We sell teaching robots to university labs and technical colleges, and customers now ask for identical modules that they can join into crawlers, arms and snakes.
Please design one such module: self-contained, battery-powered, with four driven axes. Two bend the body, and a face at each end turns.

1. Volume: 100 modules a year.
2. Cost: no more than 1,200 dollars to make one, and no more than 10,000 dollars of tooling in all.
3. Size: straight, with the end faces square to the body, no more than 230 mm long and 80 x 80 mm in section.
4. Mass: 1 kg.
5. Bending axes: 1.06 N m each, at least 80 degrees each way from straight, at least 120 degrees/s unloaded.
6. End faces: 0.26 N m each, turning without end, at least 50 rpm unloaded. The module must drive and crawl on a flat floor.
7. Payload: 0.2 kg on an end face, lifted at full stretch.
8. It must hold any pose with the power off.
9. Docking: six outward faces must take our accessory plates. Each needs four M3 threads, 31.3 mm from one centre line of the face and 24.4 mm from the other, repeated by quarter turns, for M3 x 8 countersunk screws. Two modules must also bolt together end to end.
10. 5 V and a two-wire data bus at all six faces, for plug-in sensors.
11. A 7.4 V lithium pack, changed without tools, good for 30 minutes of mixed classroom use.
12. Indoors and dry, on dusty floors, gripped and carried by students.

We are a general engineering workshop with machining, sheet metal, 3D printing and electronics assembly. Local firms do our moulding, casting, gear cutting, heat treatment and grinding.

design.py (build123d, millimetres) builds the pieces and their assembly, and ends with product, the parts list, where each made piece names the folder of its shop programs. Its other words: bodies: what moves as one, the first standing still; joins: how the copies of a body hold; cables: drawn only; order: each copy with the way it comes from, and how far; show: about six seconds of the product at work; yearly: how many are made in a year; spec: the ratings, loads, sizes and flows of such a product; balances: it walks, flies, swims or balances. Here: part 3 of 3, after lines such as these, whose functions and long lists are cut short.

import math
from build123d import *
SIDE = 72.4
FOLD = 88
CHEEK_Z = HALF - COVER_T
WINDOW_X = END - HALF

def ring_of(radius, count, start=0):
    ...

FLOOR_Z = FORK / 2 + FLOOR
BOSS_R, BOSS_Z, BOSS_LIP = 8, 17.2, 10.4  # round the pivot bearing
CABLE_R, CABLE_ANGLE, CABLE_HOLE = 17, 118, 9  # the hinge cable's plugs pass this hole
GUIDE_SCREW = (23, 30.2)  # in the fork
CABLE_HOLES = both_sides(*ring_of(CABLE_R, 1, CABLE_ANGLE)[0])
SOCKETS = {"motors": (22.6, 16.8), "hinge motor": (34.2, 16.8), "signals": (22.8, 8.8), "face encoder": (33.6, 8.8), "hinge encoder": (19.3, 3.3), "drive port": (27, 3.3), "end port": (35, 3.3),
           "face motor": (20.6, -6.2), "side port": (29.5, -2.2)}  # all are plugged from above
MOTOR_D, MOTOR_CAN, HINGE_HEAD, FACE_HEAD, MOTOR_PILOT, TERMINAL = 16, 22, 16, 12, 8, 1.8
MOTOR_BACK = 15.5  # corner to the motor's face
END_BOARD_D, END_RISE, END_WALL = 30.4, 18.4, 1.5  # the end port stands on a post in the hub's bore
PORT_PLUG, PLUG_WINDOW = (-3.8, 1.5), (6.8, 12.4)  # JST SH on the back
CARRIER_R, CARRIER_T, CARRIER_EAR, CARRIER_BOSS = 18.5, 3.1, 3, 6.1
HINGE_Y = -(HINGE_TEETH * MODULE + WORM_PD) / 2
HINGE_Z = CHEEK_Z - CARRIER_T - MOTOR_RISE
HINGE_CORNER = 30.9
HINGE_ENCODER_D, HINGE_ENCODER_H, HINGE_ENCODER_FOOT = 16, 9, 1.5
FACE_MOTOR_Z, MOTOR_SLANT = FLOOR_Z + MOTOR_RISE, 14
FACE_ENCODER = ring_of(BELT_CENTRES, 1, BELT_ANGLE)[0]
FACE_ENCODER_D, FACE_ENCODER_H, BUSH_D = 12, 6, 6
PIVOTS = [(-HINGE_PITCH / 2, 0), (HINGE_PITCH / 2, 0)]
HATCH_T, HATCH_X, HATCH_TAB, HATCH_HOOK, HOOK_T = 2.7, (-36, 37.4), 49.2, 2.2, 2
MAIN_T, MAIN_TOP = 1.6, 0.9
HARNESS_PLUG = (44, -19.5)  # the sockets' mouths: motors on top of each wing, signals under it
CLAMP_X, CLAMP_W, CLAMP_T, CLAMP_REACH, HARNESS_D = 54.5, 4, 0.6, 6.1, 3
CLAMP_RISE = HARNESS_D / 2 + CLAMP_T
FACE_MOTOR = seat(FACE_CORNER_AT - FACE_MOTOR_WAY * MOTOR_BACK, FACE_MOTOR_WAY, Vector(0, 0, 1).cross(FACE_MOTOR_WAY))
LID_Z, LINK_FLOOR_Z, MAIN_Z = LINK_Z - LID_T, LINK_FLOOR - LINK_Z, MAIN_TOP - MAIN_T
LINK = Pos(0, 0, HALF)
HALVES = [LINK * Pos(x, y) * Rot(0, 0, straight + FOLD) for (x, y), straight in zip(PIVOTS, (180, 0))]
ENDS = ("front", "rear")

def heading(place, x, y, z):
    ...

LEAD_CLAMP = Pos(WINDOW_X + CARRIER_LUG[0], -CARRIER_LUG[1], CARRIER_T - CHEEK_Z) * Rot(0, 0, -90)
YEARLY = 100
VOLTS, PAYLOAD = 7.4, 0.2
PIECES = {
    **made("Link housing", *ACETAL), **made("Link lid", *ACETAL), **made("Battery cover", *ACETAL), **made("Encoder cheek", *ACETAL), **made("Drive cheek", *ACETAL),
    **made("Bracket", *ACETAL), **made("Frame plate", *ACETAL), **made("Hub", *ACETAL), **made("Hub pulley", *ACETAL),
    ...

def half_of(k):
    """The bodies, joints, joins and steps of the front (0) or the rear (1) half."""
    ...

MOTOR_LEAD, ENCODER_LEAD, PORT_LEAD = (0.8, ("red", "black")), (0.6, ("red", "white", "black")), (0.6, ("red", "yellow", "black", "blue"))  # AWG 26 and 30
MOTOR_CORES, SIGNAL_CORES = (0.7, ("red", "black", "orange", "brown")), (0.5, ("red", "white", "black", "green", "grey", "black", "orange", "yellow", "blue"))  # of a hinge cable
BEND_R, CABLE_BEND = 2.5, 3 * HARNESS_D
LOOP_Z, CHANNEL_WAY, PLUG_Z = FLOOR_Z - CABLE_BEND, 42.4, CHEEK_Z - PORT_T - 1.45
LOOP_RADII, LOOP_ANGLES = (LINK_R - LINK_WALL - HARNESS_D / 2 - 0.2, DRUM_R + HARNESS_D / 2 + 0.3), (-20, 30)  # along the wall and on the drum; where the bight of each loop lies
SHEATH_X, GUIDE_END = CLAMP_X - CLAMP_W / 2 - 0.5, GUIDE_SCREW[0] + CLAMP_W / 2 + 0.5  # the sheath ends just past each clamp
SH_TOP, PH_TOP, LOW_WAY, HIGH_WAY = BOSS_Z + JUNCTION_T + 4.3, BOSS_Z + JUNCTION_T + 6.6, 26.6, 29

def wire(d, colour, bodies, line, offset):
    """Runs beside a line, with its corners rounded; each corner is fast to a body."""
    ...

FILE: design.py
def lead(d, colours, bodies, line):
    """Wires that lie close together round one line."""
    start = Plane(origin=(0, 0, 0), z_dir=line[1] - line[0])
    places = ring_of(d / 2 / math.sin(math.pi / len(colours)), len(colours))
    return [wire(d, colour, bodies, line, start.from_local_coords(place)) for colour, place in zip(colours, places)]


def spots(place, points):
    return [(place * Pos(*point)).position for point in points]


def hinge_cable(k):
    """From its clamp along the link's wall, round a rolling bight, back round the drum and up through the lid into the cheek."""
    half, side, end, bight = HALVES[k], 2 * k - 1, f"{ENDS[k]} half", LOOP_ANGLES[k]
    wall, drum = LOOP_RADII

    def in_link(x, y, z, way):
        return ["link", spots(LINK, [(side * x, y, z)])[0], Vector(side * way[0], way[1], 0)]

    def circling(radius, angle, turn, z=LOOP_Z, centre=PIVOTS[1]):
        x, y = ring_of(radius, 1, angle)[0]
        return in_link(centre[0] + x, y + centre[1], z, ring_of(1, 1, angle + 90 * turn)[0])

    def in_half(point, way):
        return [end, spots(half, [point])[0], heading(half, *way)]

    x, y = ring_of((wall + drum) / 2, 1, bight)[0]
    through = [in_link(along, HARNESS_PLUG[1], MAIN_Z + CLAMP_RISE, (1, 0)) for along in (SHEATH_X, CLAMP_X + CLAMP_W / 2)]
    through += [circling(wall, angle, 1, LOOP_Z - 2 + n) for n, angle in enumerate(LOOP_ANGLES[:k + 1])]
    through += [circling((wall - drum) / 2, bight + 90, 1, centre=(PIVOTS[1][0] + x, y))]
    through += [circling(drum, angle, -1) for angle in range(bight, side * FOLD - CABLE_ANGLE + 45, -35)]
    hole = spots(half, [(*CABLE_HOLES[k], LOOP_Z)])[0]
    way = (hole - through[-1][1]).normalized()
    through += [[end, hole - way * CABLE_BEND, way], *[in_half((*CABLE_HOLES[k], z), (0, 0, 1)) for z in (FLOOR_Z, FLOOR_Z + 1)]]
    onward = Vector(*ring_of(1, 1, (22, 143)[k])[0])
    through += [in_half(Vector(*CABLE_HOLES[k], FLOOR_Z + 1 + CABLE_BEND) + onward * CABLE_BEND, onward)]
    through += [in_half((-22, 5, 23), (0, 1, 0)), in_half((-4, 23, 21), (1, 0, 0))] if k else []
    through += [in_half((along, GUIDE_SCREW[1] - CLAMP_REACH, BOSS_Z + CLAMP_RISE), (1, 0, 0)) for along in (GUIDE_SCREW[0] - CLAMP_W, GUIDE_END)]
    return {"d": HARNESS_D, "finish": "black rubber", "through": through}


def leads(k):
    """The hinge cable's cores at both its ends, and a lead of its own from the junction board to each motor, encoder and port."""
    half, side, (x, y) = HALVES[k], 2 * k - 1, HARNESS_PLUG
    wires = []
    for kind, z in ((MOTOR_CORES, MAIN_TOP + 1), (SIGNAL_CORES, MAIN_Z - 1.45)):
        line = [(x, z), (x + 2.2, z), (SHEATH_X - 1.7, MAIN_Z + CLAMP_RISE), (SHEATH_X, MAIN_Z + CLAMP_RISE)]
        wires += lead(*kind, ["link"] * len(line), spots(LINK, [(side * along, y, up) for along, up in line]))
    port_x, (encoder_y, encoder_z) = WINDOW_X + PORT_PLUG[0], FACE_ENCODER
    hinge_tags = HINGE_Y + MOTOR_BACK + HINGE_HEAD + MOTOR_CAN + TERMINAL / 2
    face_x, face_y, _ = (FACE_MOTOR * Pos(0, 0, -FACE_HEAD - MOTOR_CAN - TERMINAL * 0.7)).position
    socket_z, guide_y, guide_z = BOSS_Z + HINGE_ENCODER_H - 1.5, GUIDE_SCREW[1] - CLAMP_REACH, BOSS_Z + CLAMP_RISE
    loop_x, _, loop_z = (LEAD_CLAMP * Pos(0, -CLAMP_REACH, CLAMP_RISE)).position
    inner_way, block_way, carrier_way = 2 * loop_x - CHANNEL_WAY, 12, CARRIER_T + 0.8 - CHEEK_Z  # the drive port's lead: beside the motor's, then along the foot of the motor block
    ways = {  # the height at which each leaves its socket, and its way on
        "motors": (MOTOR_CORES, HIGH_WAY, [(GUIDE_END + 3.3, guide_y, HIGH_WAY), (GUIDE_END + 3.3, guide_y, guide_z), (GUIDE_END, guide_y, guide_z)]),
        "signals": (SIGNAL_CORES, HIGH_WAY, [(GUIDE_END + 4, 11, HIGH_WAY), (GUIDE_END + 5.5, guide_y, HIGH_WAY), (GUIDE_END + 5.5, guide_y, guide_z), (GUIDE_END, guide_y, guide_z)]),
        "hinge motor": (MOTOR_LEAD, HIGH_WAY, [(CHANNEL_WAY, 18.2, HIGH_WAY), (CHANNEL_WAY, 19.8, loop_z), (CHANNEL_WAY, -20, loop_z), (CHANNEL_WAY, -hinge_tags, -HINGE_Z),
                                               (HINGE_CORNER + 3, -hinge_tags, -HINGE_Z)]),
        "face motor": (MOTOR_LEAD, HIGH_WAY, [(face_x + 1, -7, HIGH_WAY), (face_x, face_y, HIGH_WAY), (face_x, face_y, FACE_MOTOR_Z + 1.5)]),
        "hinge encoder": (ENCODER_LEAD, LOW_WAY, [(10, 10.5, LOW_WAY), (-13, 10.5, socket_z), (-13, 0, socket_z), (-HINGE_ENCODER_D / 2 - 0.4, 0, socket_z)]),
        "face encoder": (ENCODER_LEAD, LOW_WAY, [(40.4, 11, LOW_WAY), (40.4, 22, LOW_WAY), (CHANNEL_WAY, encoder_y, LOW_WAY), (CHANNEL_WAY, encoder_y, encoder_z + FACE_ENCODER_D / 2)]),
        "side port": (PORT_LEAD, LOW_WAY, [(38, -3, LOW_WAY), (38, -10, LOW_WAY), (port_x, -10, HIGH_WAY - 1), (port_x, -4.5, PLUG_Z), (port_x, -PORT_PLUG[1], PLUG_Z)]),  # with slack to lift the cover
        "end port": (PORT_LEAD, LOW_WAY, [(CHANNEL_WAY, 6, LOW_WAY), (CHANNEL_WAY, 16.3, LOW_WAY), (CHANNEL_WAY, 16.3, PORT_PLUG[0]), (CHANNEL_WAY, 5.2, PORT_PLUG[0]),
                                            (CHANNEL_WAY + END_RISE, 5.2, PORT_PLUG[0]), (CHANNEL_WAY + END_RISE, PORT_PLUG[1], PORT_PLUG[0])]),  # up inside the post
        "drive port": (PORT_LEAD, HIGH_WAY, [(44, 5, HIGH_WAY), (44, 20.1, HIGH_WAY), (inner_way, 20.1, 19), (inner_way, 20.1, loop_z), (inner_way, block_way, loop_z), (35, block_way, carrier_way),
                                             (port_x, block_way, carrier_way), (port_x, 6, carrier_way), (port_x, 3, -PLUG_Z), (port_x, PORT_PLUG[1], -PLUG_Z)]),
    }
    for name, (kind, z, way) in ways.items():
        line = [(*SOCKETS[name], PH_TOP if "motor" in name else SH_TOP), (*SOCKETS[name], z), *way]
        wires += lead(*kind, [f"{ENDS[k]} half"] * len(line), spots(half, line))
    return wires


def numbers(piece, count):
    return [f"{piece}-{n + 1}" for n in range(count)]


def pose(front, rear, seconds, faces=None):
    return {"move": {"front hinge": front - FOLD, "rear hinge": rear - FOLD, **(faces or {})}, "seconds": seconds}


CRAWL, ARCH = 45, 80
FRONT, REAR = half_of(0), half_of(1)
LINK_STEPS = [
    {"put": ["Link housing-1"]}, {"put": numbers("Pivot shaft", 2), "from": [0, 0, -1], "travel": 40}, {"put": numbers("Pivot nut", 2), "from": [0, 0, 1], "travel": 25},
    {"group": "main board", "steps": [{"put": ["Main board-1"]}, {"put": ["Battery plug-1", "Battery blades-1"], "from": [0, 0, 1], "travel": 10},
                                      {"put": ["Computer-1"], "from": [0, 0, -1], "travel": 10}]},
    {"put": ["@main board"], "path": [[0, 1.5, 0], [0, 0, 30]]}, {"put": numbers("Board screw", 4), "from": [0, 0, 1], "travel": 25},
    {"put": numbers("Cable clamp", 4)[2:], "from": [0, 0, 1], "travel": 25}, {"put": numbers("Clamp screw", 2), "from": [0, 0, 1], "travel": 25},
    {"put": ["Link lid-1"], "from": [0, 0, 1], "travel": 20}, {"put": numbers("Lid screw", 4), "from": [0, 0, 1], "travel": 10},
    {"group": "pack", "steps": [{"put": ["Battery-1"]}, {"put": ["Battery pad-1"], "from": [0, 1, 0], "travel": 10}]},
    {"put": ["@pack"], "from": [0, 1, 0], "travel": 30}, {"put": ["Battery cover-1"], "path": [[HATCH_HOOK + 0.2, 0, 0], [0, 15, 0]]}, {"put": ["Thumb screw-1"], "from": [0, 1, 0], "travel": 15},
]

product = {
    "name": "Modular robot",
    "yearly": YEARLY,
    "pieces": PIECES,
    "bodies": {"link": ["Link housing-1"], **FRONT["bodies"], **REAR["bodies"]},
    "joins": [["Computer-1", "Main board-1", "solder"], ["Battery blades-1", "Main board-1", "solder"], ["Battery pad-1", "Battery-1", "glue"], *FRONT["joins"], *REAR["joins"]],
    **{key: FRONT[key] + REAR[key] for key in ("joints", "couples", "drives", "tools")},
    # Rails: VBAT, 7.4 V from the pack by two 7 A blades a pole, a 10 A fuse and the main switch, 7.5 A at most; +5V and +3V3, 2 A each from VBAT by two step-down converters.
    # The jack takes 5 V for a BQ25887, which charges with 0.7 A, balances the cells and stops when the pack's thermistor is too hot or cold, with the main switch on or off.
    # Each half has one DRV8833 on VBAT: bridge A drives the hinge motor, limited to 1.67 A, and bridge B the face motor, limited to 1.33 A. Their plugs bear 2 A.
    # One sheathed high-flex cable of 13 cores crosses each hinge, plugged at both ends: four for the motors, five for the sensors, four for the ports.
    # The sensors run on +3V3 behind a 0.2 A resettable fuse. Hinge and face encoders (7 mA) reach the controller's analogue inputs, and each index switch a digital one.
    # A face encoder gives the square faceplate's angle within its quarter turn at once; the index switch, which the wheel's magnet passes once a turn, tells which quarter.
    # Each half's three ports get +5V through a 0.75 A resettable fuse and a diode, so that no neighbour feeds back, and a 5 V I2C bus through a buffer, series resistors and suppressors.
    # The main switch cuts the drives, and so does the controller's watchdog through their sleep input. The computer runs on +3V3 and has all five lines of the USB socket, behind a TVS array.
    "cables": [cable for k in (0, 1) for cable in (hinge_cable(k), *leads(k))],
    # Each hinge cable is plugged in and clamped before the lid goes on. Its other plugs pass the cheek's hole as the half comes onto its pivot, and a half comes off by pulling them.
    "order": LINK_STEPS + FRONT["order"] + REAR["order"],
    "show": [pose(0, 0, 1), pose(0, 0, 1.5, {"front face": 360, "rear face": -360}),
             pose(-CRAWL, 0, 0.45), pose(-CRAWL, CRAWL, 0.45), pose(0, CRAWL, 0.45), pose(0, 0, 0.45),
             pose(-ARCH, ARCH, 0.9), pose(FOLD, FOLD, 1.3)],
    "balances": True,  # it lies still without power, but walks on the corners of its faceplates, which lift it by 7.5 mm
    "spec": {"grams": 1000, "size": [None, None, SIDE], "volts": VOLTS,
             "loads": [{"joint": drive["joint"], "newton_metres": drive["rated"]} for drive in FRONT["drives"]]},
}
